**Background**

Bottling plants stack layers of empty plastic bottles on pallets by hand, or with fixed machines that each serve one line. They need a floor-standing palletizing robot arm with a gripper that carries a whole layer. From one place it should serve several lines and pallets.

**Goals**

- Carry 180 kg at the tool flange, gripper included, at a reach of 3,195 mm from the vertical axis.
- Serve stations all round the arm, with no dead sector.
- Keep the layer level, and turn it to any angle on the pallet.
- Move six layers a minute over a swing of 110°, in three shifts.
- Lift a 10 kg layer of open, empty bottles, nominally 1,200 × 800 mm. Either side may be 40 mm under or 20 mm over.
- Repeat a position within ±0.2 mm, since the flange will also take other tools.
- Drop neither arm nor layer when power or air fails.
- Have mechanical end stops on the three main axes that halt the loaded arm from full speed.

**Constraints**

- Volume: 1,500 a year. Production cost, with gripper: at most €32,000.
- Mass: at most 1,350 kg with gripper, so that a common fork truck can set it in place.
- Floor: eight M24 anchors in four pairs. The pairs lie on the diagonals, 460 mm from the vertical axis, with 110 mm between the two bolts of a pair.
- Tool face: ISO 9409-1-160 with M12 threads.
- Supply: 400 V three-phase from a separate cabinet, and plant air at 8 bar.
- Environment: IP65, 0 to 55 °C.

# The design

**Decisions**

1. **What 180 kg does at full stretch.** I set the shoulder 350 mm out from the vertical axis, so the load hangs 2.845 m from it: 180 × 9.81 × 2.845 = 5.0 kN·m. Link arm, forearm and wrist, estimated at 200, 115 and 55 kg, add about 4.8 kN·m. The gripper is estimated at 113 kg. With a 10 kg layer that uses 123 of the 180 kg.

2. **Five driven axes, no levelling rods.** The link arm is 1,350 mm long, the forearm 1,220 mm, and the wrist carries the flange 280 mm further out. With the link arm 5° above level and the forearm level, the reach is 350 + 1,350 cos 5° + 1,220 + 280 = 3,195 mm. Parallel rods could keep the flange level and save a motor. But the forearm is to work from 70° above level to 120° below it, and a single rod meets a dead centre within any 180°. A motor at the wrist levels the flange instead.

3. **A gas-loaded cylinder at the shoulder.** The shoulder drive gives 5.6 kN·m rated, against 9.8 needed. Of the ways to find the rest:
   - A coil spring for 35 kN at 720 N/mm² needs 25 mm wire on a 126 mm coil. For the same force curve it has about 42 coils, over a metre when solid. The pins are only 543 mm apart with the link arm upright.
   - A hydropneumatic cylinder fits. Bore 60 and rod 30 leave 2,121 mm², which at 163 bar pull 34.6 kN. On a 227 mm lever that is 7.8 kN·m.

4. **Cycloidal reducers and two motor sizes.** One arc minute at the vertical axis is 0.93 mm at the flange, so play decides. Cycloidal units share the load over many of their 40 or 52 pins, and their own bearings carry the next link. Ratios keep the motors under 4,000 rpm; the fastest, axis 6 at 242°/s and 98:1, needs 3,950. Two motor sizes for five axes serve the cost aim. The axes are numbered as on a six-axis arm; axis 4, the forearm's roll, isn't needed.
   - Axis 1, 200:1: about 3,100 kg·m² with load (estimate). The peak of 12.25 kN·m gives about 4 rad/s², so 90°/s takes about 0.4 s.
   - Axis 2, 220:1: needs 9.8 − 7.8 = 2.0 kN·m at stretch, and about 3.9 with the link arm upright and the forearm level, where the cylinder has no lever. With the link arm leaning back 50° the cylinder pulls the load's way, and it needs about 5.1; has 5.6 rated. At 55 °C the warm gas adds about 0.7, and 5.8 is over the rating: a lower filling pressure, or a limit on standing there off the brake, has to be worked out.
   - Axis 3, 190:1: load 180 × 9.81 × 1.5 = 2.6 kN·m, about 3.9 with the arm; has 4.8 rated.
   - Axis 5, 128:1: load 180 × 9.81 × 0.28 = 0.5 kN·m; has 1.2 rated.
   - Axis 6, 98:1: gripper and layer about 42 kg·m²; 0.92 kN·m rated gives 22 rad/s².

5. **A stop that gives way, for more than a full turn.** A fixed stop always costs some of the 360°. Here a lug that turns with the column pushes a sliding block up to 69 mm from its middle place, where it meets a ring, which gives ±185°. Each ring is crushable honeycomb: 95 kN over 66 mm takes 6.3 kJ, against an estimated 4.3. An elastic buffer of the same stroke would peak at 2 × 4.3 / 0.066 = 130 kN. Shoulder and elbow have honeycomb buffers too. The price is that they are renewed after a crash.

   The amplifiers hold axes 1, 2 and 3 to 90, 90 and 100°/s, and take the torque off above that. At 105, 107 and 114°/s the arm would bring 5.9, 5.2 and 2.3 kJ, too near the 6.3, 5.5 and 2.6 that the elements take. Larger elements would need stronger or roomier castings, and a longer one at the shoulder would let the counterbalance's piston strike its gland. A swing of 110° takes 1.6 s instead of 1.5.

6. **Iron near the floor, aluminium far out.** Base, column and link arm are ductile iron, which is stiff and cheap. Forearm and wrist housing are A356, because their weight acts up to 2.8 m from the shoulder. All are hollow and curved, so they are sand cast with cores. Welding them would take much handwork at 1,500 a year.

7. **Bolting the elbow to aluminium.** Fifteen M16 on a 195 mm circle hold the forearm at 125 kN each. Washers 40 mm across and 10 mm thick bring the pressure down to 123 N/mm². Friction at 0.12 gives 15 × 125 × 0.12 × 0.0975 = 21.9 kN·m. The washers reach 235 mm across, so the heel is bored to 240 mm to pass them, and a turned motor flange closes it.

8. **Gripping open bottles from the sides.** Suction fails on open necks. Four padded bars hold the layer by its top 113 mm, pulled in by 40 mm air cylinders that lie above it. One bar of each pair runs home as the datum; the other presses at 5 bar. The rubber pads are 20 mm thick. With 10 mm pads, a layer 40 mm under would leave only 10 mm of travel to press it, and it is reckoned to give by 20. If 370 N of the cylinder's 528 N reaches the layer, friction at 0.3 on four faces holds 444 N against 98 N of weight. The frame is mostly sawn aluminium box section and laser-cut plate, which need no tooling beyond jigs and so serve the cost aim.

9. **Lines through the middle of axes 1 and 6.** Cables and the air hose rise through a 90 mm bore in axis 1, where 585 mm of loose length takes the twist. Those for axes 3, 5 and 6 and for the tool then run inside the link arm. Axis 6 turns 350° each way, so bus and air pass a rotary union with slip ring there, above a 60 mm bore.

**Making**

- Castings: mostly 2° draft, and 3 mm stock on machined faces. Walls are roughly 15 mm in the base, 12 in the link arm and 10 in the forearm.
- Gears: 16MnCr5, hobbed and case-hardened. On axes 1 and 6 the wheel is a separate piece, so that the hob can run out beside the centre gear's teeth.
- Counterbalance cylinder: turned parts joined by threads and screws, with no welds. The piston rod's 28 mm neck seats on only 140 mm² of the rod eye, and a 65 kN preload makes that 460 N/mm². C45 could settle under it, so the eye is of tempered 42CrMo4, which yields at 550 or more at this size.
- Connector box: laser-cut, bent sheet with a welded frame for the gasket.
- Bought: reducers, motors with brakes, accumulators, bearings, seals, crash elements, air cylinders, valves, rotary union, clamps and conduits.

**Assembly and service**

1. Fit the axis 1 reducer to the upturned column, screw on the base, and stand the group up.
2. Give the link arm both its reducers on the bench, then screw it to the column.
3. Pin the counterbalance between column and link arm, and charge it.
4. Screw the forearm on through its heel and close that with the motor flange.
5. Build the wrist on the bench and mount it. Each motor goes in with its pinion as its joint closes.
6. Fit connector box and gripper, lay the harness, then close union, panel and lid.
7. Fill with oil and zero each axis with the probe on its gauge post. Motors come off singly, once the arm is held against both sinking and rising, since the brakes are in them.

**Check against the brief**

- 180 kg at 3,195 mm: met for the drives by calculation, with estimated arm masses; the reducers' bearings and the castings are to be tested.
- All-round service: met, ±185°.
- Level and turned layer: met while the forearm stands between 70° above level and 120° below it, by axis 5, and by ±350° on axis 6.
- Six layers a minute: to be tested. Three shifts make up to 8,640 layers a day; the life of reducers, castings and harness at that rate isn't shown, and is still to be calculated.
- Layer sizes: met by calculation. The bars open to 60 mm over the nominal size, which leaves 20 mm free on each side of a layer 20 over. The datum bar then squeezes that layer by 10 against the open bar, half of what it gives. The bars close to 60 − 50 − 80 = 70 mm under, which leaves 30 mm to press a layer 40 under that is reckoned to give by 20; that end is still to be tested.
- ±0.2 mm: to be tested.
- Power or air failure: met for the arm at rest, since the shoulder brake, the most loaded, holds 70 × 220 = 15.4 kN·m against 9.8 even without the counterbalance. For the arm in motion it isn't shown: the brakes' heat and run-on from full speed are to be reckoned first, then tested. Valves that stay put without current and a 2 l tank keep the grip; how long is to be tested.
- End stops: 6.3, 5.5 and 2.6 kJ against estimates of 4.3, 3.7 and 1.8 at the full speeds of 90, 90 and 100°/s; to be tested. At the elbow the weight can add 3.9 × 0.036 / 0.195 = 0.7 kJ while the honeycomb gives. That makes 2.5 of the 2.6, too near: axis 3 needs a lower speed or a larger element before release.
- Mass: met on estimate, 1,206 of 1,350 kg.
- Anchors, tool face and supply: met, with four pairs of 25 mm holes on the diagonals, 460 mm out and 110 mm apart; eleven M12 threads on a 160 mm circle; 400 V motors, and a regulator fed with 8 bar.
- IP65 and 0 to 55 °C: to be tested. The resolver exciter may reach 120 °C inside at 55 °C outside; its rating has to be checked against that, and a heat sink added if it falls short.
- Cost: not costed; all parts and work must be priced against the €32,000 before release. Two motor sizes, iron castings and sawn profiles serve it.

Weak spots, of which I accept only the second:

- After scatter and settling the elbow screws hold 14.9 kN·m against the brake's 13.3. The wrist screws hold 3.2 against a peak of 3.06. Slip could work them loose and drop the load, so both joints miss the grip that they need before release. A friction foil may give it: its hold on A356 and the room for its thickness have to be worked out and tested.
- The link arm passes the accumulators by only 17 mm when the rear buffer is crushed.

- A spot of about 4 cm³ in the forearm's heel wall may freeze unfed, so the mould needs a chill or a feeder there; the first casting is to be X-rayed.

The added grip at elbow and wrist is not yet in the model that follows.

design.py (build123d, millimetres) builds the pieces and their assembly, and ends with product, the parts list, where each made piece names the folder of its shop programs. Its other words: bodies: what moves as one, the first standing still; joins: how the copies of a body hold; joints: a tree, each at 0 in the pose drawn; stops: copies that meet at the end of a range; loops: pins that close a linkage; couples: gears, screws, belts and cables; order: each copy with the way it comes from, and how far; show: about six seconds of the product at work; stands: false if it is held, hung or bolted down; mounted: what a wall, door or bench holds; yearly: how many are made in a year; spec: the ratings, loads, sizes and flows of such a product; drives: what moves each axis; tools: tool points with their payload; harnesses: wires and cables with their ends, holds and runs, cut to length. Part 1 of 5:

FILE: design.py
"""Five-axis palletizing robot, 180 kg at 3195 mm reach, with a layer gripper."""
import functools
import math
from bisect import bisect
from collections import namedtuple
from itertools import accumulate
from types import SimpleNamespace as Sizes

from build123d import *


# ---------------------------------------------------------------- Axes
# Column, link arm, forearm and wrist are drawn in side view: x along the link, z along the pitch axes, away from the motors.
SHOULDER_OUT, SHOULDER_UP = 350, 675
LINK_LENGTH, FOREARM_LENGTH = 1350, 1220
WRIST_OUT, WRIST_DOWN = 280, 250
BASE_TURN, LEAN, DIP, GRIPPER_TURN = 35, 13, 14, 35
SWING, TOOL_TURN = 185, 350  # axes 1 and 6, each way
LINK_LOW, LINK_BACK = 5, 140  # axis 2, above the horizontal
FOLD = 155  # axis 3, from the stretched arm
DIP_LEAST, DIP_MOST = -70, 120  # axis 5, as the forearm's dip under a level flange
DRAFT, STOCK = 2, 3  # sand castings: degrees, and metal left on faces for machining
ROOT_BLEND, NECK_BLEND, EDGE_BLEND, BASE_BLEND = 20, 12, 8, 5
EDGE_BREAK = 0.3  # on cut edges that a hand meets

# ---------------------------------------------------------------- Drives
# Cycloidal reducers: z = 0 is the carrier's face, which lies at seat; the planets are at the far end
A1 = Sizes(name="Axis 1", seat=205, kg=125, rated=4900, carrier=360, length=125, bore=108, pilot=420, rim=490, flange=(43, 110), case_circle=456, case_count=20, case_screw=(12, 90),
           circle=300, places=18, spare=(0,), start=50, screw=(16, 55), ring=250, pins=40, module=2.5, sun=54, planet=48, shift=0, face=16, crank=36)
A2 = Sizes(name="Axis 2", seat=40, kg=85, rated=6000, carrier=295, length=135, bore=58, pilot=328, rim=370, flange=(65, 100), case_circle=349, case_count=24, case_screw=(12, 55),
           circle=244, places=20, spare=(0, 5, 10, 15), start=45, screw=(16, 50), ring=190, pins=40, module=2, sun=12, planet=66, shift=0.4, face=14, crank=36)
A3 = Sizes(name="Axis 3", seat=85, kg=55, rated=4900, carrier=250, length=112, bore=40, pilot=284, rim=325, flange=(50, 80), case_circle=304, case_count=24, case_screw=(12, 50),
           circle=195, places=15, spare=(), start=0, screw=(16, 65), ring=160, pins=40, module=2, sun=12, planet=57, shift=0.4, face=14, crank=30)
A5 = Sizes(name="Axis 5", seat=-36, kg=13, rated=1225, carrier=160, length=68, bore=48, pilot=186, rim=221, flange=(34, 54), case_circle=204, case_count=16, case_screw=(8, 35),
           circle=138, places=16, spare=(0, 4, 8, 12), start=45, screw=(10, 50), ring=110, pins=40, module=1.5, sun=15, planet=48, shift=0.3, face=10, crank=20)
A6 = Sizes(name="Axis 6", seat=-225, kg=15, rated=980, carrier=176, length=60, bore=73, pilot=206, rim=250, flange=(20, 40), case_circle=228, case_count=16, case_screw=(8, 35),
           circle=128, places=12, spare=(0,), start=45, screw=(10, 30), ring=90, pins=52, module=1.25, sun=72, planet=40, shift=0, face=10, crank=12)
SPIGOT, PILOT, CASE_GAP = 8, 10, 11  # length of the carrier's and the case's pilot; carrier's face to the case
CORD, DOWEL, DOWEL_LENGTH = 2.5, 10, 20  # O-ring cord of every flange, and ISO 2338 dowel of every carrier
CASE_DOWEL = (8, 16)  # it clocks a case, and with it the dimple of the zeroing gauge
# A carrier's dowel lies between two planets, where an anvil backs it. The pilot alone centres a reducer: in the casting each dowel stands in a slot that points at the axis
SLOT_PLAY, SLOT_FLOAT = 0.1, 1  # across the slot, and each way along it
BACKLASH, PRESSURE_ANGLE = 0.1, 20
# Spur stages round the cable bores of axes 1 and 6, on 61824 and 61816 bearings
A1.stage = Sizes(module=2.5, wheel=115, pinion=21, face=20, run_out=18, bearing=(120, 150, 16), shoulder=128, wheel_seat=124, hub=160, key=(8, 7, 20), key_depth=4, tube=(100, 90), seal=(100, 120, 12))
A6.stage = Sizes(module=1.25, wheel=141, pinion=43, face=14, run_out=14, bearing=(80, 100, 10), shoulder=86, wheel_seat=83, hub=110, key=(4, 4, 14), key_depth=2.5, tube=(70, 60), seal=(70, 90, 10))
WHEEL_HUB, BEARING_FLOAT = 3, 0.3  # the wheel's hub spaces the upper bearing, whose outer ring floats
# A wheel grips its thin gear only with the far end of its hub, 23 (axis 1) and 13 (axis 6) from the upper bearing, whose seat so keeps 0.012 to 0.028 of interference
WHEEL_SHOULDER, WHEEL_GRIP, WHEEL_RELIEF = 2, 16, 0.3
A2.stage = A3.stage = A5.stage = None
A2.dome, A3.dome, A5.dome = 8, 34, 10  # rise of the cast rooms over the planets
# Servomotors: z = 0 is the flange's face (IEC 60072 FF215, and a 130 square flange), the shaft points to +z
# Torque and amps are rated (S1) and peak; the rated speed lies above the mean of a palletizing cycle, and the top speed is for single moves
RATED_RPM, TOP_RPM = 2000, 4000
MAIN = Sizes(name="Main", torque=(30, 85), amps=(20, 57), holds=70, kg=30, flange=190, corner=122, plate=14, body=182, spigot=180, circle=215, screw=(12, 35), shaft=32, reach=58, key=(10, 8, 36), key_depth=5,
             stator=205, brake=240, length=285, hub=52, set_screw=(8, 8), socket=40, socket_out=30, sockets_apart=44, plug="M40 6", mm2=6)
SMALL = Sizes(name="Wrist", torque=(11, 30), amps=(7.5, 21), holds=20, kg=10, flange=130, corner=83, plate=12, body=124, spigot=110, circle=145, screw=(8, 25), shaft=24, reach=50, key=(8, 7, 28), key_depth=4,
              stator=165, brake=197, length=240, hub=42, set_screw=(6, 6), socket=22, socket_out=22, sockets_apart=36, plug="M17 6", mm2=1)
MOTOR_SPIGOT, HUB_START, KEY_START = 6, 8, 12
SIGNAL_SOCKET, SOCKET_MOUTH = 22, 25  # angled sockets on the resolver cap
A1.motor, A1.motor_at = MAIN, 474
A2.motor, A2.motor_at = MAIN, 0
A3.motor, A3.motor_at = MAIN, -100
A5.motor, A5.motor_at = SMALL, -82
A6.motor, A6.motor_at = SMALL, -35

# ---------------------------------------------------------------- Base
BASE_PARTING, BASE_TOP, BASE_WIDTH, BASE_WALL = 4, 213, 800, 15
BASE_CONE = [(0, BASE_PARTING), (445, BASE_PARTING), (444, 24, 6), (429, 28, 6), (378, 192, 20), (255, BASE_TOP), (0, BASE_TOP)]
BASE_ROOM = [(0, -50), (416, -50), (418, BASE_PARTING), (365, 177, 15), (250, 196, 10), (210, 196, 10), (192, 172, 10), (0, 172)]
FOOT = [(340, -140), (465, -112, 30), (500, -70, 30), (500, 70, 30), (465, 112, 30), (340, 140)]
FOOT_TOP, FOOT_SEAT, FOOT_OUT, FOOT_BOLTS_APART, FOOT_PAD = 37, 34, 460, 110, 64
FORK_POCKET = (200, 345, 88, 168)  # across and up, each side
FRONT_RECESS = [(285, -45, 15), (460, -80), (460, 80), (285, 45, 15)]
RECESS_FLOOR, BASE_REAR, CABLE_WINDOW = 105, 350, (-110, 110, 42, 150)
BASE_SCREW_SEAT, TUBE_SEAT, TUBE_TOP = 175, 183, 450
# The trailing stop of axis 1 runs in a cast tray. Its end walls, the ears, take the 95 kN of a stop ring, and its side walls tie them to the base
STOP_OUT, STOP_ROD_UP, STOP_ROD, STOP_ROD_GRIP, STOP_SCREW, STOP_RING = 277, 218, 50, 30, (8, 10), (72, 100)
STOP_TROUGH, STOP_FLOOR, STOP_ROOT, STOP_EAR, STOP_CHEEK = (234, 336), 176, 6, 40, (16, 110, 198)  # the trough's sides, floor and fillet; the cheeks' thickness and foot
STOP_BLOCK = Sizes(inner=241, outer=331, long=100, foot=183, top=303, step=245, shoulder=252, horn=30, horn_out=258, root=4, bush=(55, 30))
GLIDE, GLIDE_STEM, GLIDES_OUT, STOP_RAIL = (16, 5), (8, 7), (250, 322), (16, 179)  # two glides keep the block upright, over rails of that width and level
LUG, LUG_LENGTH, LUG_SOCKET, LUG_UP = 50, 55, 60, 281
LUG_BAND = (5, 22, 44)  # on the case at both sides of the lug: proud, high, degrees
DRAIN_UP, DRAIN_OUT = 188, (276, 116)  # the oil of axis 1 leaves by a drilled way to the front recess
NOTCH = (30, 22, 55)  # between the screw bosses of the axis 1 case
BOX, BOX_UP, BOX_SHEET, PANEL_HEIGHT = (340, 320, 144), 190, 2, 140
BOARD, BOARD_HOLES, BOARD_UP, STANDOFF = (180, 100, 1.6), [(x, y) for x in (-85, 0, 85) for y in (-45, 45)], 95, 10

# ---------------------------------------------------------------- Links: rows are x, y0, y1, z0, z1, fullness, z of the widest line
CHEEK_ROWS = [(-445, 562, 622, -118, -62, 3, -90), (-370, 505, 660, -158, -102, 3.5, -130), (-280, 442, 682, -196, -138, 4, -168), (-180, 392, 688, -218, -140, 4, -175),
              (-80, 378, 696, -232, -118, 3.6, -160), (20, 372, 738, -238, -72, 3.2, -130), (120, 376, 835, -230, 8, 3, -80), (230, 404, 895, -212, 52, 3, -45),
              (330, 446, 906, -192, 58, 3, -35), (420, 496, 880, -172, 58, 3, -30), (485, 552, 826, -148, 54, 3, -28), (526, 610, 762, -112, 40, 2.6, -28), (541, 660, 712, -62, 8, 2.2, -28)]
TRUNK_AT = (20, 695)  # the conduit of the harness begins here, over axis 1
COLUMN_WALL, CORE_SIDES, DECK_UNDER, DECK_TOP, DECK_BOSS_TOP = 12, 16, 393, 412, 425
TURRET = [(0, 312), (246, 312), (244, 360), (249, 404, 22), (205, DECK_TOP, 20), (0, DECK_TOP)]
CHEEK_HUB = [(0, -25), (172, -25), (187, 18), (189, 32), (186, 85), (183, 88), (168, 88), (167, 48), (0, 48)]
POCKET = [(0, 158), (45, 162), (90, 172), (135, 182), (170, 200), (200, 218), (230, 196), (270, 158), (315, 156)]  # angle and radius of the motor pocket's mouth
POCKET_FLOOR, POCKET_MOUTH, POCKET_OUT = 148, -200, -260
WINDOW = [(-50, 630, 10), (-195, 478, 28), (-385, 592, 12)]
TAIL = (-420, 590)  # rear pin of the counterbalance
STRUT, STRUT_Z, TAIL_POST = [(-30, 400), (-178, 330), (-440, 570), (-400, 612)], (140, 180), 66  # they bear the counterbalance
BALANCER_Z, EAR = 222, 84  # plane of the counterbalance, and the bosses of both its pins
LINK_PARTING, LINK_WALL = 200, 12
LINK_ROWS = [(*row, 4, LINK_PARTING) for row in [(-60, -160, 150, 162, 224), (15, -180, 166, 155, 296), (115, -184, 172, 152, 342), (230, -174, 164, 150, 350), (350, -164, 140, 150, 346), (500, -156, 124, 150, 338),
                                                 (720, -144, 114, 150, 326), (940, -133, 112, 150, 312), (1120, -135, 126, 153, 298), (1250, -148, 146, 170, 286), (1505, -155, 155, 174, 274)]]
LINK_HUB = [(0, 137), (186, 137), (188.5, LINK_PARTING), (180, 228, 16), (0, 228)]
LINK_DISC = (310, 232)  # the round step on the back of the hub
LINK_HEAD = [(0, 162), (165, 162), (166.5, LINK_PARTING), (156, 232, 20), (110, 250), (0, 250)]
LINK_DOME = [(0, 100), (168, 100), (168, 196), (153, 208), (150, 230), (122, 247), (122, 300), (0, 300)]  # wall over the elbow's gear room
LINK_MOUTH, LINK_MOUTH_FLOOR, LINK_SLOT = (-80, 220, -98, 86), 225, (850, 1075, -52, 32)  # where the harness enters and leaves
CORE_HOLE, CORE_HOLE_AT = 40, (910, 5)
CRANK = 232  # axis 2 to the counterbalance's front pin
FOREARM_PARTING, FOREARM_WALL = 30, 10
FOREARM_ROWS = [(*row, FOREARM_PARTING) for row in [(-172, -168, 170, -122, 104, 3.5), (110, -152, 178, -122, 106, 3.3), (230, -117, 172, -118, 106, 3), (350, -99, 152, -110, 103, 2.8), (500, -88, 129, -100, 98, 2.8),
                                                    (700, -83, 111, -90, 92, 2.8), (900, -88, 105, -83, 88, 3), (1060, -99, 106, -80, 85, 3.2), (1328, -108, 108, -78, 80, 3.5)]]
FOREARM_RIB = [(175, 14, 30, -112, -84, 2.2, -92), (230, 10, 50, -127, -84, 2.2, -92), (400, 10, 44, -115, -78, 2.2, -84), (560, 12, 32, -101, -72, 2.2, -78), (650, 14, 24, -88, -68, 2.2, -74)]
HEEL_HUB = [(0, FOREARM_PARTING), (161, FOREARM_PARTING), (158, 112, 4), (146, 112, 3), (145, 93, 3), (0, 93)]
# The elbow's screws stand on the dry side of its O-ring, and are reached through the heel, which the motor flange closes; a cast tube keeps the oil round the pinion
HEEL_SCREW_SEAT, HEEL_DOWEL, THICK_WASHER = 55, (70, 60), (40, 17, 10)
HEEL_FLOOR = [(0, -75), (64, -75), (67, HEEL_SCREW_SEAT - STOCK, 6), (122, HEEL_SCREW_SEAT - STOCK, 10), (165, 72), (200, 104), (200, 130), (0, 130)]  # with the tube
HEEL_RIM, HEEL_RIM_OUT = [(118, -140), (117, -74), (121, -70), (121, -56, 6), (175, -48), (175, -140)], 156
MOTOR_FLANGE = Sizes(d=280, seat=-82, spigot=240, step=-74, nose=110, end=-58, bore=90, circle=260, screw=(8, 35), rings=(-78.5, -63))
TIP_PLUG, TIP_PLUG_AT = (50, 9, 1.5, 0.1), (1092, 10, -28)  # DIN 443: hole, height, sheet and oversize; in the hole of the core's end print
TIP_HUB = [(0, 15), (114, 15), (114.5, FOREARM_PARTING), (112, 49, 12), (80, 68), (0, 68)]
TIP_RELIEF = [(-121, -45, 60), (-88, -88, 10), (-88, -122), (140, -122), (140, 135), (-121, 135, 70)]
FOREARM_OPENINGS, OPENING, COVER, COVER_CIRCLE = [(420, 5, 106), (765, 10, 96)], 64, 104, 86  # core openings
NECK_ROWS = [(30, -92, 92, -78, -32, 4, -55), (85, -110, 76, -79, -31, 4, -55), (135, -130, 42, -82, -28, 3.5, -55), (190, -158, -14, -98, 10, 3, -55), (250, -170, -56, -110, 50, 3, -55)]
WRIST_HUB = [(0, -85), (103, -85, 12), (106, -28, 3), (0, -28)]
WRIST_TOP = -48
WRIST_BARREL = [(0, -188), (134, -188), (134, -166), (141, -162, 3), (139, WRIST_TOP, 18), (0, WRIST_TOP)]
WRIST_ROOM = [(0, -230), (100, -230), (100, -158, 4), (128, -152, 8), (128, -60, 12), (60, -60, 8), (59, -120, 3), (47, -120), (47, -113), (38, -113), (38, 20), (0, 20)]
MOTOR_BULGE = [(0, -164), (68, -164, 50), (72, -40), (0, -40)]
# End buffers (across, long, stud) and stop rings are crash elements of pre-crushed aluminium honeycomb in a jacket. They give a level force from first touch, and are renewed after a crash:
# 6.3 kJ at 95 kN on axis 1, 5.5 kJ at 127 kN on axis 2 and 2.6 kJ at 72 kN on axis 3, where the loaded arm and the rotor bring 4.3, 3.7 and 1.8 kJ at full reach and speed
CRUSH_STRESS, CRUSH_SHARE = 45, 2 / 3  # N/mm2, and the share of the length that crushes
A2.buffer, A3.buffer, BUFFER_STUD, OVERRUN = (60, 65, 12), (45, 55, 10), 16, 0.5
SHOULDER_STOPS, ELBOW_STOPS, SHOULDER_PAD, ELBOW_PAD = 222, 195, 102, 131  # radius and z of the buffers
SHOULDER_LUG, SHOULDER_LUG_TURN = 60, -10
ABUTMENT, ABUTMENT_Z = [(-80, 0), (30, 0, 4), (30, 36, 16), (-150, 62)], (10, 133)  # behind each buffer of axis 2
ELBOW_STOP, ELBOW_STOP_TOP, ELBOW_SPREAD = 52, 112, 22  # the two round stops under the elbow
ELBOW_LUG, ELBOW_LUG_HEAD = [(0, 80), (43, 80), (42, 100), (36, 108), (0, 108)], (50, 46, 152)
LUG_EAR, LUG_HOLLOW = [(-75, -76), (48, -44, 42), (48, 44, 42), (-75, 76)], [(0, 10), (26, 10), (23, 98, 16), (0, 98)]
POST, POST_LENGTH, PROBE_UP, CARTRIDGE_LENGTH = 25, 40, 28, 62  # zeroing gauges
POST_PIN, POST_PIN_OUT = (3, 10), 9  # pressed into the casting and easy in the post, it turns each post toward its axis
OIL_PLUG = (16, 1.5, 10)  # DIN 906
FLANGE = Sizes(d=200, circle=160, places=12, screw=12, pilot=100, pilot_depth=8, dowel=12, collar=5, tube_depth=13)  # ISO 9409-1-160-11-M12
WRIST_TUBE_TOP, MOUTH_RING = -30, (8, 12, 22)  # the ring's wall, grip and length
RING_SCREW = (4, 10)
UNION = Sizes(flange=86, plate=6, circle=72, screw=(5, 16), spigot=40, reach=16, body=58, top=70, fork=(20, 24), pin=(8, 60), pin_out=72, pin_turn=245)  # rotary union of axis 6
UNION_SEAT = 28  # length of the cap that carries it
PRESS, BEARING_PRESS, JOURNAL_PRESS, KEY_PRESS = 0.04, 0.012, 0.02, 0.02  # interference of press fits, of a bearing's tight outer or inner (m5) ring, and of P9 keyseats
PINION_SHRINK, WHEEL_SHRINK, HEAVY_SHRINK = 0.025, 0.05, 0.07  # of pinions, wheels and the stop lug, which are fitted with heat or cold
BEARING_SLIP, PILOT_PLAY = 0.02, 0.12  # play of the loose ring of a bearing, and of H7/f7 pilots

# ---------------------------------------------------------------- Counterbalance: z from the rear pin along the rod
# The rear bearing keeps the cylinder upright, the front one aligns itself; both are sealed and greased, and groove is that of a DIN 472 ring
REAR = Sizes(name="Rear", bearing=(40, 68, 38), kind="double-row cylindrical roller bearing NNF 5008", eye=96, groove=71, screw=110)
FRONT = Sizes(name="Front", bearing=(40, 80, 28), kind="spherical roller bearing BS2-2208", eye=104, groove=83.5, screw=100)
EYE_LIP, EYE_GAP, CLIP, CLIP_GROOVE = 5, 5, 2.5, 2.65
PIN_SEAT, PIN_COLLAR, PIN_SCREWS, KEEPER = (48, 30), (60, 8), [(0, -9.5), (0, 9.5)], (56, 6)
BARREL = Sizes(d=76, bore=60, honed=60.05, start=50, end=389, foot_thread=64, pitch=2, grip=18, spigot=(72, 14))
HEAD = Sizes(d=110, start=375, end=424, ports=400, flats=50, circle=92, port=(18, 1.5), screw=(8, 80))
HEAD_TURN = -45  # the accumulators stand in a V, clear of a link arm that has crushed its rear buffer
BARREL_FLANGE = (353, 372)  # a ring on the barrel's thread, from which the head is drawn onto the barrel's end
VENT = Sizes(thread=(10, 1), length=8, z=42, seat=37, way=5, way_out=22)
GLAND = Sizes(spigot=14, stub=(50, 8), flange=12, nose=(50, 9), bush=(40, 25), seal=(30, 38, 7), wiper=(30, 40, 7))
PISTON_LENGTH, PISTON_HOME, PISTON_SEAL, GUIDE_BAND, LAND_PLAY = 38, 71, (50, 60, 8), (5.6, 2.5), 0.4  # ISO 5597 and ISO 10766 housings
ROD, ROD_THREAD, ROD_END, EYE_NECK = 30, (24, 1.5), 28, (36, 78)
ROD_RELIEF = Sizes(d=21.6, floor=3.2, radius=1.5, flank=30)  # after DIN 76, with twice its radius
ROD_NECK = Sizes(d=28, length=16, slope=20, flats=24, flats_length=12)  # it passes under the seal's lip, which the slope then leads onto the chrome
PISTON_PINS = (8, 8, 40)  # holes for a face spanner: across, deep, apart
BELLOWS = Sizes(d=70, folds=12, cuff=9, wall=1, clip=(7, 0.8), lap=11)  # its last folds lap over the neck of the rod eye
# The stroke of 246 pushes 0.52 l of oil into two accumulators of 1 l, which hold 0.4 l in reserve at the filling pressure of 110 bar with the link arm upright:
# 163 bar and 7800 N m at rest, 250 bar in a fast full stroke at 55 C. Beyond that stroke the piston runs free until the front buffer of axis 2 is crushed
ACCUMULATOR, MOST_BAR = (126, 172), 250

# ---------------------------------------------------------------- Layer gripper for 1200 x 800 pallets: z = 0 is the tool flange; tubes are wide, high, wall
ADAPTER = (320, 220, 20)
TOWER_AT, TOWER_HEIGHT = (120, 78), 120
HEAVY, LIGHT, RAIL, END_RAIL, GUARD, SPINE = (60, 60, 4), (50, 50, 3), (40, 40, 3), (60, 40, 3), (25, 25, 2), (60, 100, 4)
SPINE_LENGTH, FRAME_LENGTH, FRAME_SIDE = 1720, 1560, 510
UPRIGHT_AT, UPRIGHT_LENGTH, INNER, OUTER_CROSS = (690, 285), 400, 260, 755
BRACE, BRACE_DOWN = (25, 2), 420
GUARDS_DOWN, GUSSETS_AT = (780, 828), (-INNER, 2 * INNER)
PLATE = 6
GUSSET = [(-62, -145, 6), (62, -145, 6), (62, -90, 20), (20, 60, 6), (-20, 60, 6), (-62, -90, 20)]
CORNER_POST = (36, -145, 120)
CAP_PLATE = [(-28, -85, 4), (28, -85, 4), (28, 2, 8), (62, 2, 4), (62, 100, 4), (-62, 100, 4), (-62, 2, 4), (-28, 2, 8)]
CAP_SCREWS, UPRIGHT_SCREWS = [(-42, 22), (42, 22), (-42, 78), (42, 78)], [(0, -25), (0, -65)]
FISH_PLATE, FISH_SCREWS = (-20, 20, -70, 45), [(0, 25), (0, -20), (0, -52)]
# It lifts layers of empty containers, 10 kg, by their top 113. Of each pair of bars the first runs home at 6 bar and is the datum; the second presses the layer against it at 5 bar, with 370 N
LAYER, OPEN_BY, STROKES = (1200, 800), 30, {"Datum": 50, "Pressing": 80}  # layers from 40 under to 20 over these sizes are pressed by the 20 that they give
CLAMP_DOWN, CLAMP_BAR, CLAMP_BAR_DOWN, CLAMP_BARS = 770, (170, 25, 5), 837, {"End": 690, "Side": 1180}
CLAMP_PAD = (80, 20)  # rubber
GUIDE_PLATE, GUIDES_APART, GUIDE_ROD, GUIDE_BUSH = (560, 60, 20), 400, (20, 155), (25, 60)
GUIDE_FOOT, GUIDE_SCREWS = (82, 10), (10, 70)  # the plate is an angle whose foot lies under two rails
CYLINDER = Sizes(bore=40, side=54, body=105, cap=33, screws=38, collar=35, nose=21, rod=16, out=30, thread=(12, 1.25, 24), port=13.16)  # ISO 15552; body is without the stroke
STEMS_AT, STEM_LENGTH, TOP_BAR, TOP_BAR_DOWN = [(512, INNER), (INNER, 150)], 270, (640, 50, 10), 804
VALVE_PLATE, VALVE_PLATES_AT, UNIT_SCREWS = (-62, 62, 0, 280), (125, 815), [(-45, 178), (45, 178), (-45, 262), (45, 262)]
TANK, TANK_AT, TANK_FEET = (110, 220), -470, 250


def polar(radius, angle, about=(0, 0)):
    return about[0] + radius * math.cos(math.radians(angle)), about[1] + radius * math.sin(math.radians(angle))


def circle_of(diameter, count, start=0, about=(0, 0)):
    return [polar(diameter / 2, start + 360 * k / count, about) for k in range(count)]


def drafted(height):
    return abs(height) * math.tan(math.radians(DRAFT))


def section(x, y0, y1, z0, z1, fullness, mid, draft):
    """A rounded outline across x, widest at z = mid; a draft leans in both ways from there."""
    y, half, edges = (y0 + y1) / 2, (y1 - y0) / 2, []
    for high in (z1 - mid, z0 - mid):
        lean = min(drafted(high), 0.6 * half) if draft else 0
        turns = [k * math.pi / 400 for k in range(401)]
        rise = [abs(math.sin(t)) ** (2 / fullness) if 0 < k < 400 else 0 for k, t in enumerate(turns)]
        fine = [Vector(x, y + (half - lean * r) * math.copysign(abs(math.cos(t)) ** (2 / fullness), math.cos(t)), mid + high * r) for t, r in zip(turns, rise)]
        run = [0, *accumulate((b - a).length for a, b in zip(fine, fine[1:]))]
        spots = [(bisect(run, s := run[-1] * k / 12) - 1, s) for k in range(1, 12)]
        points = [fine[0], *(fine[i] + (fine[i + 1] - fine[i]) * ((s - run[i]) / (run[i + 1] - run[i])) for i, s in spots), fine[-1]]
        ways = [Vector(0, -lean, way * high).normalized() * (run[-1] / 12) for way in (1, -1)]
        edges.append(Edge.make_spline(points, ways, parameters=list(range(13)), scale=False))
    return Wire(edges)


def nose(row, depth):
    """Rows that close an end as a barrel about z."""
    x, y0, y1, z0, z1, fullness, mid = row
    y, rows = (y0 + y1) / 2, []
    for f in (0.12, 0.2, 0.3, 0.4, 0.5, 0.6, 0.7, 0.8, 0.87, 0.93, 0.97, 0.99, 1):
        thick = 1 - (1 - f) ** 4 * 1.3
        rows.append((x + depth * (1 - math.sqrt(1 - f * f)), y + (y0 - y) * f, y + (y1 - y) * f, mid + (z0 - mid) * thick, mid + (z1 - mid) * thick, fullness, mid))
    return rows


def even(rows):
    """Rows at even steps on smooth curves through the given ones."""
    steps = [math.hypot(b[0] - a[0], max(abs(v - u) for u, v in zip(a[1:5], b[1:5]))) for a, b in zip(rows, rows[1:])]
    rates = [[(v - u) / h for u, v in zip(a, b)] for a, b, h in zip(rows, rows[1:], steps)]
    slopes = [rates[0], *([2 * p * q / (p + q) if p * q > 0 else 0 for p, q in zip(a, b)] for a, b in zip(rates, rates[1:])), rates[-1]]
    out, count = [], min(max(round(sum(steps) / 35), 8), 40)
    for i in range(count):
        s, k = i * sum(steps) / (count - 1), 0
        while k < len(steps) - 1 and s > steps[k]:
            s, k = s - steps[k], k + 1
        t, h = s / steps[k], steps[k]
        out.append([(1 + 2 * t) * (1 - t) ** 2 * a + t * (1 - t) ** 2 * h * p + t * t * (3 - 2 * t) * b + t * t * (t - 1) * h * q
                    for a, b, p, q in zip(rows[k], rows[k + 1], slopes[k], slopes[k + 1])])
    return out


def lofted(rows, start=0, end=0, draft=True):
    """A smooth body along x through rows (x, y0, y1, z0, z1, fullness, mid); start and end are the radii of round ends."""
    rows = [*(nose(rows[0], start) if start else rows[:1]), *rows[1:-1], *(nose(rows[-1], -end)[::-1] if end else rows[-1:])]
    return Solid.make_loft([section(*row, draft) for row in even(rows)])


def inset(rows, wall):
    return [(x, y0 + wall, y1 - wall, z0 + wall, z1 - wall, fullness, mid) for x, y0, y1, z0, z1, fullness, mid in rows]


def outline(corners):
    """A flat face through corners (x, y) or (x, y, radius)."""
    area = sum(a[0] * b[1] - b[0] * a[1] for a, b in zip(corners, [*corners[1:], corners[0]]))
    with BuildSketch() as sketch:
        Polygon(*[c[:2] for c in (corners if area > 0 else corners[::-1])], align=None)
        for x, y, radius in (c for c in corners if len(c) == 3):
            fillet(sketch.vertices().sort_by_distance((x, y, 0))[0], radius)
    return sketch.sketch


def turned(profile, at=Location()):
    """A body of revolution through (radius, z) or (radius, z, corner radius), about the z axis of at."""
    with BuildPart() as body:
        revolve(Plane.XZ * outline(profile), Axis.Z)
    return body.part.moved(at)


def slab(corners, z0, z1, taper=0, at=Location()):
    """An outline drawn from z0 to z1, narrowing by taper on its way."""
    with BuildPart() as body:
        extrude(Pos(0, 0, z0) * outline(corners), z1 - z0, taper=taper)
    return body.part.moved(at)


def rounded(body, end, radius):
    """Rounds the edges of its lower (0) or upper (-1) end."""
    return body.fillet(radius, body.edges().group_by(Axis.Z)[end])


def boss(diameter, root, top, at, edge=3):
    """A cast boss of that diameter at its top, with draft and a rounded edge."""
    return turned([(0, root), (diameter / 2 + drafted(top - root), root), (diameter / 2, top, edge), (0, top)], at)


def rod(diameter, z0, z1, at=Location()):
    return Solid.make_cylinder(diameter / 2, abs(z1 - z0), Plane.XY.offset(min(z0, z1))).moved(at)


def oblong(x0, x1, y0, y1, radius=0):
    return [(x, y, radius) if radius else (x, y) for x, y in ((x0, y0), (x1, y0), (x1, y1), (x0, y1))]


def octagon(across, corner):
    """A square of that width whose corners are cut off at that distance from its middle."""
    half, short = across / 2, corner * math.sqrt(2) - across / 2
    return [(half, -short), (half, short), (short, half), (-short, half), (-half, short), (-half, -short), (-short, -half), (short, -half)]


def sleeve(outside, bore, z0, z1, edge=0.5):
    """The profile of a ring with a lead-in at both outer edges."""
    r = outside / 2
    return [(bore / 2, z0), (r - edge, z0), (r, z0 + edge), (r, z1 - edge), (r - edge, z1), (bore / 2, z1)]


def teeth(module, count, shift, z0, z1):
    """An involute spur gear with a tooth on +x."""
    angle = math.radians(PRESSURE_ANGLE)
    pitch = module * count / 2
    base, root, tip = pitch * math.cos(angle), pitch + module * (shift - 1.25), pitch + module * (shift + 1)
    thick = (module * (math.pi / 2 + 2 * shift * math.tan(angle)) - BACKLASH) / (2 * pitch) + math.tan(angle) - angle
    low = max(base, root)

    def flank(radius, tooth, side):
        roll = math.acos(min(base / radius, 1))
        return Vector(*polar(radius, 360 * tooth / count + side * math.degrees(thick - math.tan(roll) + roll)), z0)

    edges = []
    for k in range(count):
        for side in (-1, 1):
            edges.append(Edge.make_three_point_arc(*(flank(r, k, side) for r in (low, (low + tip) / 2, tip))))
            if root < base:
                edges.append(Edge.make_line(flank(root, k, side), flank(base, k, side)))
        edges.append(Edge.make_three_point_arc(flank(tip, k, -1), (*polar(tip, 360 * k / count), z0), flank(tip, k, 1)))
        edges.append(Edge.make_line(flank(root, k, 1), flank(root, k + 1, -1)))
    return Solid.extrude(Face(Wire(edges)), (0, 0, z1 - z0))


def folded(width, height, sheet, flanges):
    """A sheet on z = 0 with flanges {direction in degrees: height} bent up at a radius of one thickness; sizes are outside."""
    reach = {0: width / 2, 90: height / 2, 180: width / 2, 270: height / 2}
    flat = {side: reach[side] - 2 * sheet * (side in flanges) for side in reach}
    with BuildPart() as body:
        add(slab(oblong(-flat[180], flat[0], -flat[270], flat[90]), 0, sheet))
        for side, high in flanges.items():
            start, out = flat[side], reach[side]
            with BuildSketch(Plane(Rot(0, 0, side) * Plane.XZ.offset(-flat[(side + 90) % 360]).location)):
                with BuildLine():
                    RadiusArc((start, 0), (out, 2 * sheet), -2 * sheet)
                    Polyline((out, 2 * sheet), (out, high), (out - sheet, high), (out - sheet, 2 * sheet))
                    RadiusArc((out - sheet, 2 * sheet), (start, sheet), sheet)
                    Line((start, sheet), (start, 0))
                make_face()
            extrude(amount=flat[(side + 90) % 360] + flat[(side + 270) % 360], dir=(*polar(1, side - 90), 0))
    return body.part


def box_tube(size, length):
    """A box section along x, about its middle."""
    wide, high, wall = size
    with BuildPart() as tube:
        with BuildSketch(Plane.YZ):
            Rectangle(wide, high)
            Rectangle(wide - 2 * wall, high - 2 * wall, mode=Mode.SUBTRACT)
        extrude(amount=length / 2, both=True)
    return tube.part


# ---------------------------------------------------------------- Machined features: the z axis of each place points out of the metal
Seat = namedtuple("Seat", "places d height hollow fit", defaults=(0, 0))  # a round floor, cleared to height; hollow: open as cast; fit: depth of an H7 wall
Drilling = namedtuple("Drilling", "places d depth thread pitch length reamed", defaults=(0, 0, 0, False))
Flat = namedtuple("Flat", "places d wide long height root", defaults=(0,))  # an oblong floor, cleared to height; d: the cutter, which rounds its corners and its root
Slot = namedtuple("Slot", "places d long depth")  # round-ended, along x
COARSE = {3: 0.5, 4: 0.7, 5: 0.8, 6: 1, 8: 1.25, 10: 1.5, 12: 1.75, 16: 2, 20: 2.5}
CLEARANCE = {3: 3.4, 4: 4.5, 5: 5.5, 6: 6.6, 8: 9, 10: 11, 12: 13.5, 16: 17.5, 24: 25}
CAP_HEADS = {3: (5.5, 2.5), 4: (7, 3), 5: (8.5, 4), 6: (10, 5), 8: (13, 6), 10: (16, 8), 12: (18, 10), 16: (24, 14)}  # ISO 4762: head and key
WASHERS = {8: (16, 8.4, 1.6), 10: (22, 10.5, 4), 12: (24, 13, 2.5)}  # ISO 7089; the M10 is a thick one, for the carrier of axis 5
LARGE_WASHER = (37, 13, 3)  # ISO 7093
RIVET_NUTS = {5: (7, 12, 6.5), 6: (9, 14, 7.5), 8: (11, 16.5, 8.5)}  # hole, length, and depth of the plain neck
FLIP, UPRIGHT = Rot(180, 0, 0), Rot(-90, 0, 0)
LEAD_IN = 0.8


def spots(points, z=0, down=False, at=Location()):
    return [at * Pos(x, y, z) * (FLIP if down else Location()) for x, y in points]


def frame(origin, z, x=None):
    return Plane(origin=origin, x_dir=x, z_dir=z).location


def radial(radius, angle, z):
    return Rot(0, 0, angle) * Pos(radius, 0, z) * Rot(0, 90, 0)


def grid(wide, high):
    return [(x * wide / 2, y * high / 2) for x in (-1, 1) for y in (-1, 1)]


def tapped(places, size, length, pitch=None):
    pitch = pitch or COARSE[size]
    return Drilling(places, round((size - pitch) * 20) / 20, length + 3 * pitch, size, pitch, length)


def tapped_through(places, size, wall, pitch=None):
    return tapped(places, size, wall + 2 * (pitch or COARSE[size]), pitch)


def reamed(places, d, depth):
    return Drilling(places, d, depth, reamed=True)


def dowel_slot(dowels, d, length, z, down, at):
    places = [at * Pos(x, y, z) * Rot(0, 0, math.degrees(math.atan2(y, x))) * (FLIP if down else Location()) for x, y in dowels]
    return Slot(places, d + SLOT_PLAY, d + 2 * SLOT_FLOAT, length / 2 + 1)


def cutter(feature):
    r = feature.d / 2
    if isinstance(feature, Slot):
        with BuildPart() as room:
            with BuildSketch(Plane.XY.offset(-feature.depth)):
                SlotOverall(feature.long, feature.d)
            extrude(amount=feature.depth + 2)
        return room.part
    if isinstance(feature, Seat):
        mouth = [(r, feature.fit - LEAD_IN), (r + LEAD_IN, feature.fit), (r + LEAD_IN, feature.height)] if feature.fit else [(r, feature.height)]
        return turned([(0, 0), (r, 0), *mouth, (0, feature.height)])
    if isinstance(feature, Flat):
        room = slab(oblong(-feature.wide / 2, feature.wide / 2, -feature.long / 2, feature.long / 2, r), 0, feature.height)
        return rounded(room, 0, feature.root) if feature.root else room
    mouth = [(r, -feature.length), (feature.thread / 2, -feature.length), (feature.thread / 2, 2)] if feature.thread else [(r, 2)]
    return turned([(0, -feature.depth - r / math.tan(math.radians(59))), (r, -feature.depth), *mouth, (0, 2)])


def machine(features):
    """Cuts seats and holes out of the part that is being built."""
    if features:
        add([tool.moved(place) for feature, tool in zip(features, map(cutter, features)) for place in feature.places], mode=Mode.SUBTRACT)


def blend(builder, body, radius, mode=Mode.ADD):
    """Adds body to the part that is being built, or cuts it away, and rounds the seam."""
    skins = builder.part.shell(), body.shell()
    add(body, mode=mode)
    fillet([edge for edge in builder.edges() if all(skin.distance_to(edge @ t) < 0.01 for skin in skins[::-1] for t in (0.3, 0.7))], radius)


def thread(d, pitch, z0, z1, male=True, at=Location()):
    return {"male": male, "d": d, "pitch": pitch, "from": point(at, 0, 0, z0), "to": point(at, 0, 0, z1)}


def threads_of(features):
    return [thread(f.thread, f.pitch, 0, -f.length, False, place) for f in features if isinstance(f, Drilling) and f.thread for place in f.places]


def point(at, x=0, y=0, z=0):
    return [round(v, 4) for v in (at * Pos(x, y, z)).position]


def way(at, x=0, y=0, z=1):
    return [round(v, 7) for v in ((at * Pos(x, y, z)).position - at.position).normalized()]


# ---------------------------------------------------------------- Where links and drives lie
SHOULDER, ELBOW, TIP, HAND = Pos(SHOULDER_OUT, SHOULDER_UP), Pos(LINK_LENGTH, 0), Pos(FOREARM_LENGTH, 0), Pos(WRIST_OUT, 0) * UPRIGHT * Rot(0, 0, 90)
DECK = UPRIGHT * Rot(0, 0, 180)  # axis 1 in the column, x toward its motor
BASE_AT = Rot(0, 0, 180 + BASE_TURN)
COLUMN_AT = frame((0, 0, 0), (0, 1, 0), (-1, 0, 0))
LINK_AT = COLUMN_AT * SHOULDER * Rot(0, 0, 90 - LEAN)
FOREARM_AT = LINK_AT * ELBOW * Rot(0, 0, LEAN - 90 - DIP)
WRIST_AT = FOREARM_AT * TIP * Rot(0, 0, DIP)
GRIPPER_AT = Pos((WRIST_AT * HAND * Pos(0, 0, -WRIST_DOWN)).position) * Rot(0, 0, GRIPPER_TURN)
AXES = (A1, A2, A3, A5, A6)
for axis in AXES:
    axis.joint_face = axis.seat + axis.flange[1]
    axis.case_holes = circle_of(axis.case_circle, axis.case_count, 180 / axis.case_count)
    axis.case_dowel = [polar(axis.case_circle / 2, 0)]
    axis.carrier_holes = [p for k, p in enumerate(circle_of(axis.circle, axis.places, axis.start)) if k not in axis.spare]
    axis.dowel = [polar(axis.circle / 2, axis.start)]
    axis.cranks = axis.module * (axis.sun + axis.planet) / 2
    axis.sun_z = (axis.length + 2, axis.length + 4 + axis.face)
    axis.race = round(axis.length / 7)  # section of the main bearings
    axis.races_z = (CASE_GAP + 10, axis.length - 4 - axis.race)
    axis.ratio = axis.pins * axis.planet / axis.sun
    axis.pinion = Sizes(module=axis.module, count=axis.sun, shift=axis.shift, z=[axis.seat - axis.motor_at + z + more for z, more in zip(axis.sun_z, (-3, 3))])
    axis.offset = 0
    if stage := axis.stage:
        stage.z = (axis.sun_z[1] + stage.run_out, axis.sun_z[1] + stage.run_out + stage.face)
        stage.bearings_z = (axis.length - 3 - stage.bearing[2], stage.z[1] + WHEEL_HUB)
        stage.grip = (axis.sun_z[1] + WHEEL_SHOULDER, axis.sun_z[1] + WHEEL_SHOULDER + WHEEL_GRIP)
        axis.ratio = (axis.ratio + 1) * stage.wheel / stage.pinion
        axis.pinion = Sizes(module=stage.module, count=stage.pinion, shift=0, z=[axis.motor_at - axis.seat - z + more for z, more in zip(stage.z[::-1], (-2, 2))])
        axis.offset = stage.module * (stage.wheel + stage.pinion) / 2
A1.case_holes, A1.case_dowel = circle_of(A1.case_circle, A1.case_count, 180)[1:], [polar(A1.case_circle / 2, 180 - 180 / A1.case_count)]  # the stop lug stands in the place of a screw
A3.dowel = [polar(*HEEL_DOWEL)]  # its screws fill their circle
for pivot in (REAR, FRONT):
    pivot.width = pivot.bearing[2] + 2 * EYE_LIP
    pivot.top = BALANCER_Z - pivot.width / 2 - EYE_GAP


# ---------------------------------------------------------------- Standard parts
def make_cap_screw(size, length):
    head, key = CAP_HEADS[size]
    with BuildPart() as screw:
        add(turned([(0, -length), (size / 2 - 0.5, -length), (size / 2, 0.5 - length), (size / 2, 0), (head / 2, 0), (head / 2, 0.9 * size), (head / 2 - 0.1 * size, size), (0, size)]))
        with BuildSketch(Plane.XY.offset(size)):
            RegularPolygon(key / 2, 6, major_radius=False)
        extrude(amount=-0.55 * size, mode=Mode.SUBTRACT)
    return screw.part


def make_set_screw(size, length):
    with BuildPart() as screw:
        add(turned(sleeve(size, 0, -length, 0, 0.6)))
        with BuildSketch():
            RegularPolygon(size / 4, 6, major_radius=False)
        extrude(amount=-0.4 * length, mode=Mode.SUBTRACT)
    return screw.part


def make_hexagon(flats, height, bore=0, shank=(0, 0)):
    """A nut, a standoff or a hexagon bolt."""
    with BuildPart() as part:
        with BuildSketch():
            RegularPolygon(flats / 2, 6, major_radius=False)
        extrude(amount=height)
        if bore:
            add(rod(bore, 0, height), mode=Mode.SUBTRACT)
        else:
            add(rod(shank[0], -shank[1], 0))
    return part.part


def make_ring(outside, bore, length, edge=0.3):
    """A washer, bush, dowel or rod."""
    with BuildPart() as ring:
        add(turned(sleeve(outside, bore, 0, length, edge)))
    return ring.part


def make_o_ring(bore, cord=CORD):
    with BuildPart() as ring:
        Torus((bore + cord) / 2, cord / 2)
    return ring.part


def ring_groove(diameter, z, play=0):
    """Profile points of an O-ring's groove in a spigot, rising."""
    land, root, half = (diameter - play) / 2, diameter / 2 - 0.8 * CORD, 0.66 * CORD
    return [(land, z - half), (root, z - half), (root, z + half), (land, z + half)]


def make_lip_seal(shaft, bore, width):
    r, room = shaft / 2, (bore - shaft) / 2
    shape = [(0.25, 0), (0.93, 0), (1, 0.1), (1, 1), (0.72, 1), (0.72, 0.28), (0.4, 0.28), (0.4, 0.95), (0.25, 0.95), (0, 0.76), (0, 0.68), (0.25, 0.28)]
    with BuildPart() as seal:
        add(turned([(r + a * room, b * width) for a, b in shape]))
    return seal.part


def make_bearing_ring(bore, outside, width, outer):
    """One ring of a rolling bearing; the inner one carries the balls or rollers, as one torus."""
    middle, ball = (bore + outside) / 4, (outside - bore) * 0.14
    with BuildPart() as ring:
        add(turned(sleeve(outside, 2 * middle + ball, 0, width) if outer else sleeve(2 * middle - ball, bore, 0, width)))
        with Locations((0, 0, width / 2)):
            Torus(middle, ball + 0.1 * outer, mode=Mode.SUBTRACT if outer else Mode.ADD)
    return ring.part


def make_u_cup(bore, outside, width):
    """A hydraulic seal whose two lips face +z, each drawn a little into its face."""
    r, room = bore / 2, (outside - bore) / 2
    shape = [(0.05, 0), (0.95, 0), (0.95, 0.5), (1.13, 0.85), (0.95, 1), (0.7, 1), (0.55, 0.5), (0.45, 0.5), (0.3, 1), (0.05, 1), (-0.13, 0.85), (0.05, 0.5)]
    with BuildPart() as seal:
        add(turned([(r + a * room, b * (width - 0.3)) for a, b in shape]))
    return seal.part


def make_buffer(axis):
    d, length, stud = axis.buffer
    with BuildPart() as buffer:
        add(turned([(0, -BUFFER_STUD), (stud / 2, -BUFFER_STUD), (stud / 2, 0), (d / 2, 0), (d / 2, length, 4), (0, length)]))
    return buffer.part


# ---------------------------------------------------------------- Reducers, bought; pins and discs are one ring on the case
def carrier_holes(axis):
    return [Drilling(spots(axis.carrier_holes, down=True), axis.screw[0], 1.9 * axis.screw[0]), reamed(spots(axis.dowel, down=True), DOWEL, DOWEL_LENGTH / 2)]


def crank_profile(axis, play=0):
    r, foot = axis.crank / 2 + play, axis.length * 0.45
    return [(0, foot - play), (r + 2, foot - play), (r + 2, foot + axis.race * 2 + play), (r, foot + axis.race * 2 + play), (r, axis.length + 3), (0, axis.length + 3)]


def disc_pack(axis, play=0):
    middle = (sum(axis.races_z) + axis.race) / 2
    return turned(oblong(axis.cranks + axis.crank / 2 + 3 - play, axis.carrier / 2, middle - 0.7 * axis.race - play, middle + 0.7 * axis.race + play))


def make_reducer_carrier(axis):
    r, waist, top = axis.carrier / 2, axis.carrier / 2 + 3 - axis.race, axis.races_z[1] + axis.race
    with BuildPart() as carrier:
        add(turned([(axis.bore / 2, 0), (r - 1, 0), (r - PILOT_PLAY / 2, 1), (r - PILOT_PLAY / 2, SPIGOT + 1), (r, SPIGOT + 2), (r, axis.races_z[0] - 0.1),
                    (waist, axis.races_z[0] - 0.1), (waist, top + 0.1), (r - 2, top + 0.1), (r - 2, axis.length), (axis.bore / 2, axis.length)]))
        add(turned(oblong(axis.ring / 2 - 0.4, axis.ring / 2 + CORD + 0.4, 0, 0.8 * CORD)), mode=Mode.SUBTRACT)
        add(disc_pack(axis, 2), mode=Mode.SUBTRACT)
        with PolarLocations(axis.cranks, 3):
            add(turned(crank_profile(axis, 0.1)), mode=Mode.SUBTRACT)
        if axis.stage:
            add(rod(axis.stage.bearing[1], axis.stage.bearings_z[0], axis.length), mode=Mode.SUBTRACT)
            add(rod(axis.stage.bearing[1] - 8, axis.stage.bearings_z[0] - 2, axis.length), mode=Mode.SUBTRACT)
        machine(carrier_holes(axis))
    return carrier.part


LUG_SEAT = radial(A1.rim / 2 + LUG_BAND[0], 180, LUG_UP - A1.seat)


def make_reducer_case(axis):
    r, pilot, (z0, z1) = axis.carrier / 2, (axis.pilot - PILOT_PLAY) / 2, axis.flange
    low, high = axis.races_z[0] + axis.race, axis.races_z[1]
    with BuildPart() as case:
        add(turned([(r + 8, CASE_GAP), (pilot - 1, CASE_GAP), (pilot - 1, z0), (axis.rim / 2 - 1, z0), (axis.rim / 2, z0 + 1), (axis.rim / 2, z1), (pilot, z1), *ring_groove(axis.pilot, z1 + PILOT / 2, PILOT_PLAY),
                    (pilot, z1 + PILOT - 1), (pilot - 1, z1 + PILOT), (pilot - 6, z1 + PILOT), (pilot - 6, axis.length), (r + 3, axis.length), (r + 3, high), (r - 2, high), (r - 2, low), (r + 3, low),
                    (r + 3, CASE_GAP + 8), (r + 8, CASE_GAP + 8)]))
        add(disc_pack(axis))
        add([rod(CLEARANCE[axis.case_screw[0]], z0, z1, Pos(*p)) for p in axis.case_holes], mode=Mode.SUBTRACT)
        machine([axis.notch, reamed(spots(axis.case_dowel, z1), CASE_DOWEL[0], CASE_DOWEL[1] / 2)])
        if axis is A1:
            wide, deep, tall = NOTCH
            notch = slab(oblong(axis.rim / 2 - deep, axis.rim / 2 + deep, -wide / 2, wide / 2, 8), z0, z0 + tall)
            add([notch.rotate(Axis.Z, 180 + 360 * (k + 0.5) / axis.case_count) for k in range(1, axis.case_count - 1)], mode=Mode.SUBTRACT)
            proud, band, arc = LUG_BAND
            revolve(Rot(0, 0, 180 - arc / 2) * (Plane.XZ * outline(oblong(axis.rim / 2 - 2, axis.rim / 2 + proud - 1, z0, z0 + band))), Axis.Z, arc)
            add(rod(LUG + 12, -12, 0, LUG_SEAT))
            machine([Seat([LUG_SEAT * Pos(0, 0, -LUG_SOCKET)], LUG, LUG_SOCKET + 1, 0, LUG_SOCKET)])
    return case.part


def make_main_bearing(axis):
    r, side = axis.carrier / 2 + 3, axis.race
    with BuildPart() as bearing:
        add(turned([(r - side + 0.1, 0), (r - 0.6 * side, 0), (r - 0.5 * side, 0.2 * side), (r - 0.4 * side, 0), (r, 0), (r, side),
                    (r - 0.4 * side, side), (r - 0.5 * side, 0.8 * side), (r - 0.6 * side, side), (r - side + 0.1, side)]))
    return bearing.part


def make_planet(axis):
    with BuildPart() as planet:
        add(teeth(axis.module, axis.planet, -axis.shift, axis.length + 3, axis.length + 3 + axis.face))
        add(turned(crank_profile(axis)))
    return planet.part


# ---------------------------------------------------------------- Servomotors, bought
def motor_holes(motor):
    return circle_of(motor.circle, 4, 45)


def motor_seat(motor, at, hollow):
    """The face, the spigot's recess and the four tapped holes for a motor that stands on at."""
    return [Seat([at], 2 * motor.corner + 8, 25, motor.spigot - 6), Seat([at * Pos(0, 0, -MOTOR_SPIGOT - 1)], motor.spigot, MOTOR_SPIGOT + 1 + STOCK, hollow, MOTOR_SPIGOT + 1),
            tapped(spots(motor_holes(motor), at=at), motor.screw[0], motor.screw[1] - motor.plate + 3)]


def rotor_profile(motor, play=0):
    shaft, drum = motor.shaft / 2 + play, motor.body / 4 + 5 * play
    return [(0, 14 - motor.length - play), (shaft / 2 + play, 14 - motor.length - play), (shaft / 2 + play, -motor.brake - play), (shaft, -motor.brake - play), (shaft, -motor.stator - 22 - play),
            (drum, -motor.stator - 22 - play), (drum, -motor.stator - 14 + play), (shaft, -motor.stator - 14 + play), (shaft, 25 - motor.stator - play), (drum, 25 - motor.stator - play),
            (drum, play - 35), (shaft, play - 35), (shaft, motor.reach - 1), (shaft - 1, motor.reach), (0, motor.reach)]


def key_at(motor):
    return radial(motor.shaft / 2 - motor.key_depth, 0, KEY_START + motor.key[2] / 2)


def make_key(shaft, less=0):
    wide, high, length = shaft.key  # DIN 6885 A
    with BuildPart() as key:
        with BuildSketch():
            SlotOverall(length, wide - less)
        extrude(amount=high)
    return key.part


def make_rotor(motor):
    with BuildPart() as rotor:
        add(turned(rotor_profile(motor)))
        add(make_key(motor, KEY_PRESS).moved(key_at(motor)), mode=Mode.SUBTRACT)
    return rotor.part


def make_stator(motor):
    spigot = (motor.spigot - PILOT_PLAY) / 2
    with BuildPart() as stator:
        add(slab(octagon(motor.flange, motor.corner), -motor.plate, 0))
        add(slab([(*p, 6) for p in octagon(motor.body, motor.body / 2)], -motor.stator, -motor.plate))
        add(turned([(0, 0), (spigot, 0), *ring_groove(motor.spigot, MOTOR_SPIGOT / 2, PILOT_PLAY), (spigot, MOTOR_SPIGOT), (0, MOTOR_SPIGOT)]))
        add(turned(rotor_profile(motor, 0.1)), mode=Mode.SUBTRACT)
        add([rod(CLEARANCE[motor.screw[0]], -motor.plate, 0, Pos(*p)) for p in motor_holes(motor)], mode=Mode.SUBTRACT)
    return stator.part

def make_brake(motor):
    with BuildPart() as brake:
        add(slab([(*p, 6) for p in octagon(motor.body + 3, motor.body / 2 + 1.5)], -motor.brake, -motor.stator))
        add(turned(rotor_profile(motor, 0.1)), mode=Mode.SUBTRACT)
    return brake.part


def make_resolver(motor):
    with BuildPart() as cap:
        add(slab([(*p, 8) for p in octagon(motor.body, motor.body / 2 + 2)], 8 - motor.length, -motor.brake))
        chamfer(cap.edges().group_by(Axis.Z)[0], 5)
        add(boss(motor.body / 3, 8 - motor.length, -motor.length, Location(), 2))
        heads = spots(circle_of(motor.body - 8, 4, 45), 20 - motor.length, True)
        machine([Seat(heads, 14, 13)])
        add([make_cap_screw(5, 4).moved(head) for head in heads])
        add(turned(rotor_profile(motor, 0.1)), mode=Mode.SUBTRACT)
    return cap.part


def make_angled_socket(motor, d):
    """Stands on z = 0 and swivels there; its mouth faces +x."""
    with BuildPart() as socket:
        add(rod(round(0.7 * d), 0, motor.socket_out))
        add(turned([(0, -d / 2), (d / 2, -d / 2, 5), (d / 2, SOCKET_MOUTH), (0, SOCKET_MOUTH)], radial(0, 0, motor.socket_out)))
    return socket.part


# ---------------------------------------------------------------- Gears
def tip_radius(module, count, shift=0):
    return module * (count / 2 + 1 + shift)


def pinion_blank(axis):
    gear, hub, end = axis.pinion, axis.motor.hub / 2, axis.motor.reach + 8
    root = tip_radius(gear.module, gear.count, gear.shift) - 2.25 * gear.module
    neck = min(math.floor(root - 0.2), hub - 4)
    stem = [(neck + 4, end + 4), (neck + 4, gear.z[0] - 26), (neck, gear.z[0] - 20)] if gear.z[0] - end > 60 else [(neck, end + 3)]
    return [(hub - 1, HUB_START), (hub, HUB_START + 1), *([(hub, gear.z[0])] if root > hub else [(hub, end - 2), *stem, (neck, gear.z[0])])]


def keyway_top(motor):
    return motor.shaft / 2 - motor.key_depth + motor.key[1] + 0.3


def keyway_end(motor):
    return KEY_START + motor.key[2] + 2


def pinion_holes(motor):
    """The set screw bears on the key; the keyway runs out into a cross hole, which also lets the air out."""
    wall = (motor.hub - motor.shaft) / 2
    return [tapped_through([radial(motor.hub / 2, 0, KEY_START + motor.key[2] / 2)], motor.set_screw[0], wall), Drilling([radial(motor.hub / 2, 0, keyway_end(motor))], motor.key[0] + 1, wall + 2)]


def make_pinion(axis):
    motor, gear, bore = axis.motor, axis.pinion, (axis.motor.shaft - PINION_SHRINK) / 2
    with BuildPart() as pinion:
        add(turned([*pinion_blank(axis), (0, gear.z[0]), (0, motor.reach), (bore, motor.reach), (bore, HUB_START + LEAD_IN), (bore + LEAD_IN, HUB_START)]))
        add(teeth(gear.module, gear.count, gear.shift, *gear.z))
        add(slab(oblong(0, keyway_top(motor), -motor.key[0] / 2, motor.key[0] / 2), HUB_START, keyway_end(motor)), mode=Mode.SUBTRACT)
        machine(pinion_holes(motor))
    return pinion.part


def gear_seats(stage):
    """Diameter and span of the centre gear's ground seats: lower bearing, wheel and upper bearing."""
    (bore, _, width), (low, high) = stage.bearing, stage.bearings_z
    return [(bore - BEARING_SLIP, low, low + width), (stage.wheel_seat + WHEEL_SHRINK, stage.grip[0], high), (bore + JOURNAL_PRESS, high, high + width)]


def gear_ends(stage, stock=0):
    """The profile of each end of the centre gear, from its face inward."""
    (lower, bottom, step), (wheel, foot, high), (upper, _, top) = ((d / 2, *span) for d, *span in gear_seats(stage))
    return ([(lower - LEAD_IN, bottom), (lower + stock, bottom + LEAD_IN + stock), (lower + stock, step), (stage.shoulder / 2, step)],
            [(upper - LEAD_IN, top), (upper + stock, top - LEAD_IN - stock), (upper + stock, high), (wheel - 0.5, high), (wheel + stock, high - 0.5 - stock), (wheel + stock, foot), (stage.shoulder / 2, foot)])


def wheel_key_at(stage):
    return radial(stage.wheel_seat / 2 - stage.key_depth, 0, stage.grip[0] + 1 + stage.key[2] / 2)


def wheel_keyway_top(stage):
    return stage.wheel_seat / 2 - stage.key_depth + stage.key[1] + 0.3


def make_centre_gear(axis):
    lower, upper = gear_ends(axis.stage)
    with BuildPart() as gear:
        add(turned([(0, lower[0][1]), *lower, *upper[::-1], (0, upper[0][1])]))
        add(teeth(axis.module, axis.sun, 0, *axis.sun_z))
        add([rod(axis.bore, lower[0][1], upper[0][1]), make_key(axis.stage, KEY_PRESS).moved(wheel_key_at(axis.stage))], mode=Mode.SUBTRACT)
    return gear.part


def wheel_hub(stage):
    return stage.bearing[0] / 2 + (stage.bearing[1] - stage.bearing[0]) / 4


def wheel_bore(stage, stock=0):
    """The profile of the bore from each end: the grip, and the relief that keeps the shrink away from the bearing."""
    bore, (foot, end) = stage.wheel_seat / 2, stage.grip
    return [(bore + 0.5, foot), (bore - stock, foot + 0.5 + stock), (bore - stock, end)], [(bore + WHEEL_RELIEF, stage.bearings_z[1]), (bore + WHEEL_RELIEF, end)]


def make_wheel(axis):
    """A piece of its own, so that the hob can run out beside the centre gear's teeth; its hub then covers that run-out."""
    stage = axis.stage
    (grip, relief), foot, top = wheel_bore(stage), stage.grip[0], stage.bearings_z[1]
    with BuildPart() as wheel:
        add([teeth(stage.module, stage.wheel, 0, *stage.z), rod(2 * wheel_hub(stage), stage.z[0], top), rod(stage.hub, foot, stage.z[0])])
        add(turned([(0, foot), *grip, *relief[::-1], (0, top)]), mode=Mode.SUBTRACT)
        add(slab(oblong(0, wheel_keyway_top(stage), -stage.key[0] / 2, stage.key[0] / 2), foot, top), mode=Mode.SUBTRACT)
    return wheel.part


# ---------------------------------------------------------------- Harness clamps (DIN 3015 pattern): z = 0 is the seat, x the way of the harness
TRUNK, ARM_LINE, WRIST_LINE, MOTOR_LINE, TOOL_LINE = 58, 42, 34, 28, 21  # corrugated conduits, outside
# Where the harness forks, a hinged Y-piece grips each conduit by its ribs in a socket of its own size: the bore and side of each outlet; the sleeve to the third motor leaves in a grommet
BRANCHES, BRANCH_LENGTH, CLAMP_LENGTH = {ARM_LINE: ((WRIST_LINE, -13), (17, 19)), WRIST_LINE: ((MOTOR_LINE, 12.5), (TOOL_LINE, -16))}, 70, 30


def clamp_holes(bore):
    return [(0, side * (bore / 2 + 7)) for side in (-1, 1)]


def clamp_height(bore):
    return min(5 * math.ceil(bore / 5), 55) + 13


def clamp_pad(bore, at, deep):
    return slab(oblong(-20, 20, -bore / 2 - 18, bore / 2 + 18, 10), 0, -deep, -DRAFT, at)


def clamp_taps(clamps):
    return [tapped(spots(clamp_holes(bore), at=at), 6, 14) for bore, at in clamps]


def make_clamp(bore):
    high, half = clamp_height(bore), CLAMP_LENGTH / 2
    with BuildPart() as clamp:
        add(slab([(-bore / 2 - 15, 0), (bore / 2 + 15, 0), (bore / 2 + 15, high, 2), (-bore / 2 - 15, high, 2)], -half, half, at=Plane.YZ.location))
        add(rod(bore, -half, half, radial(0, 0, high / 2)), mode=Mode.SUBTRACT)
        machine([Drilling(spots(clamp_holes(bore), high), CLEARANCE[6], high)])
    return clamp.part


def make_branch(bore):
    """Its inlet is screwed on as a clamp is."""
    high, half, end = clamp_height(bore), CLAMP_LENGTH / 2, BRANCH_LENGTH + CLAMP_LENGTH / 2
    fork, wide = end - CLAMP_LENGTH, max(abs(y) + d / 2 for d, y in BRANCHES[bore])
    with BuildPart() as branch:
        add(make_clamp(bore))
        add(slab([(half, -bore / 2 - 5), (fork, -wide - 5, 20), (end, -wide - 5, 3), (end, wide + 5, 3), (fork, wide + 5, 20), (half, bore / 2 + 5)], 3, high - 3))
        add(slab([(half, 1 - bore / 2), (fork, 1 - wide), (fork, wide - 1), (half, bore / 2 - 1)], (high - bore) / 2 + 2, (high + bore) / 2 - 2), mode=Mode.SUBTRACT)
        add([rod(d, fork, end, Pos(0, y) * radial(0, 0, high / 2)) for d, y in BRANCHES[bore]], mode=Mode.SUBTRACT)
    return branch.part


def carrier_seat(axis, at, hollow):
    """The recess and the dowel's slot that locate a reducer's carrier; at lies on the axis, in the link's plane z = 0."""
    return [Seat([at * Pos(0, 0, axis.seat)], axis.carrier, SPIGOT + 1, hollow, SPIGOT), dowel_slot(axis.dowel, DOWEL, DOWEL_LENGTH, axis.seat, False, at)]


def carrier_hollow(axis, at, relief):
    """That recess as cast, with its relieved middle."""
    r = axis.carrier / 2 - STOCK
    return turned([(0, axis.seat - 2), (relief / 2 - 2, axis.seat - 2), (relief / 2, axis.seat + STOCK), (r - 1, axis.seat + STOCK), (r, axis.seat + 30), (0, axis.seat + 30)], at)


def carrier_screws(axis, at, z, height, room=2):
    """Through holes for the carrier's screws, whose heads bear at z."""
    places = spots(axis.carrier_holes, z, True, at)
    return [Seat(places, CAP_HEADS[axis.screw[0]][0] + room, height), Drilling(places, CLEARANCE[axis.screw[0]], axis.seat - z + STOCK)]
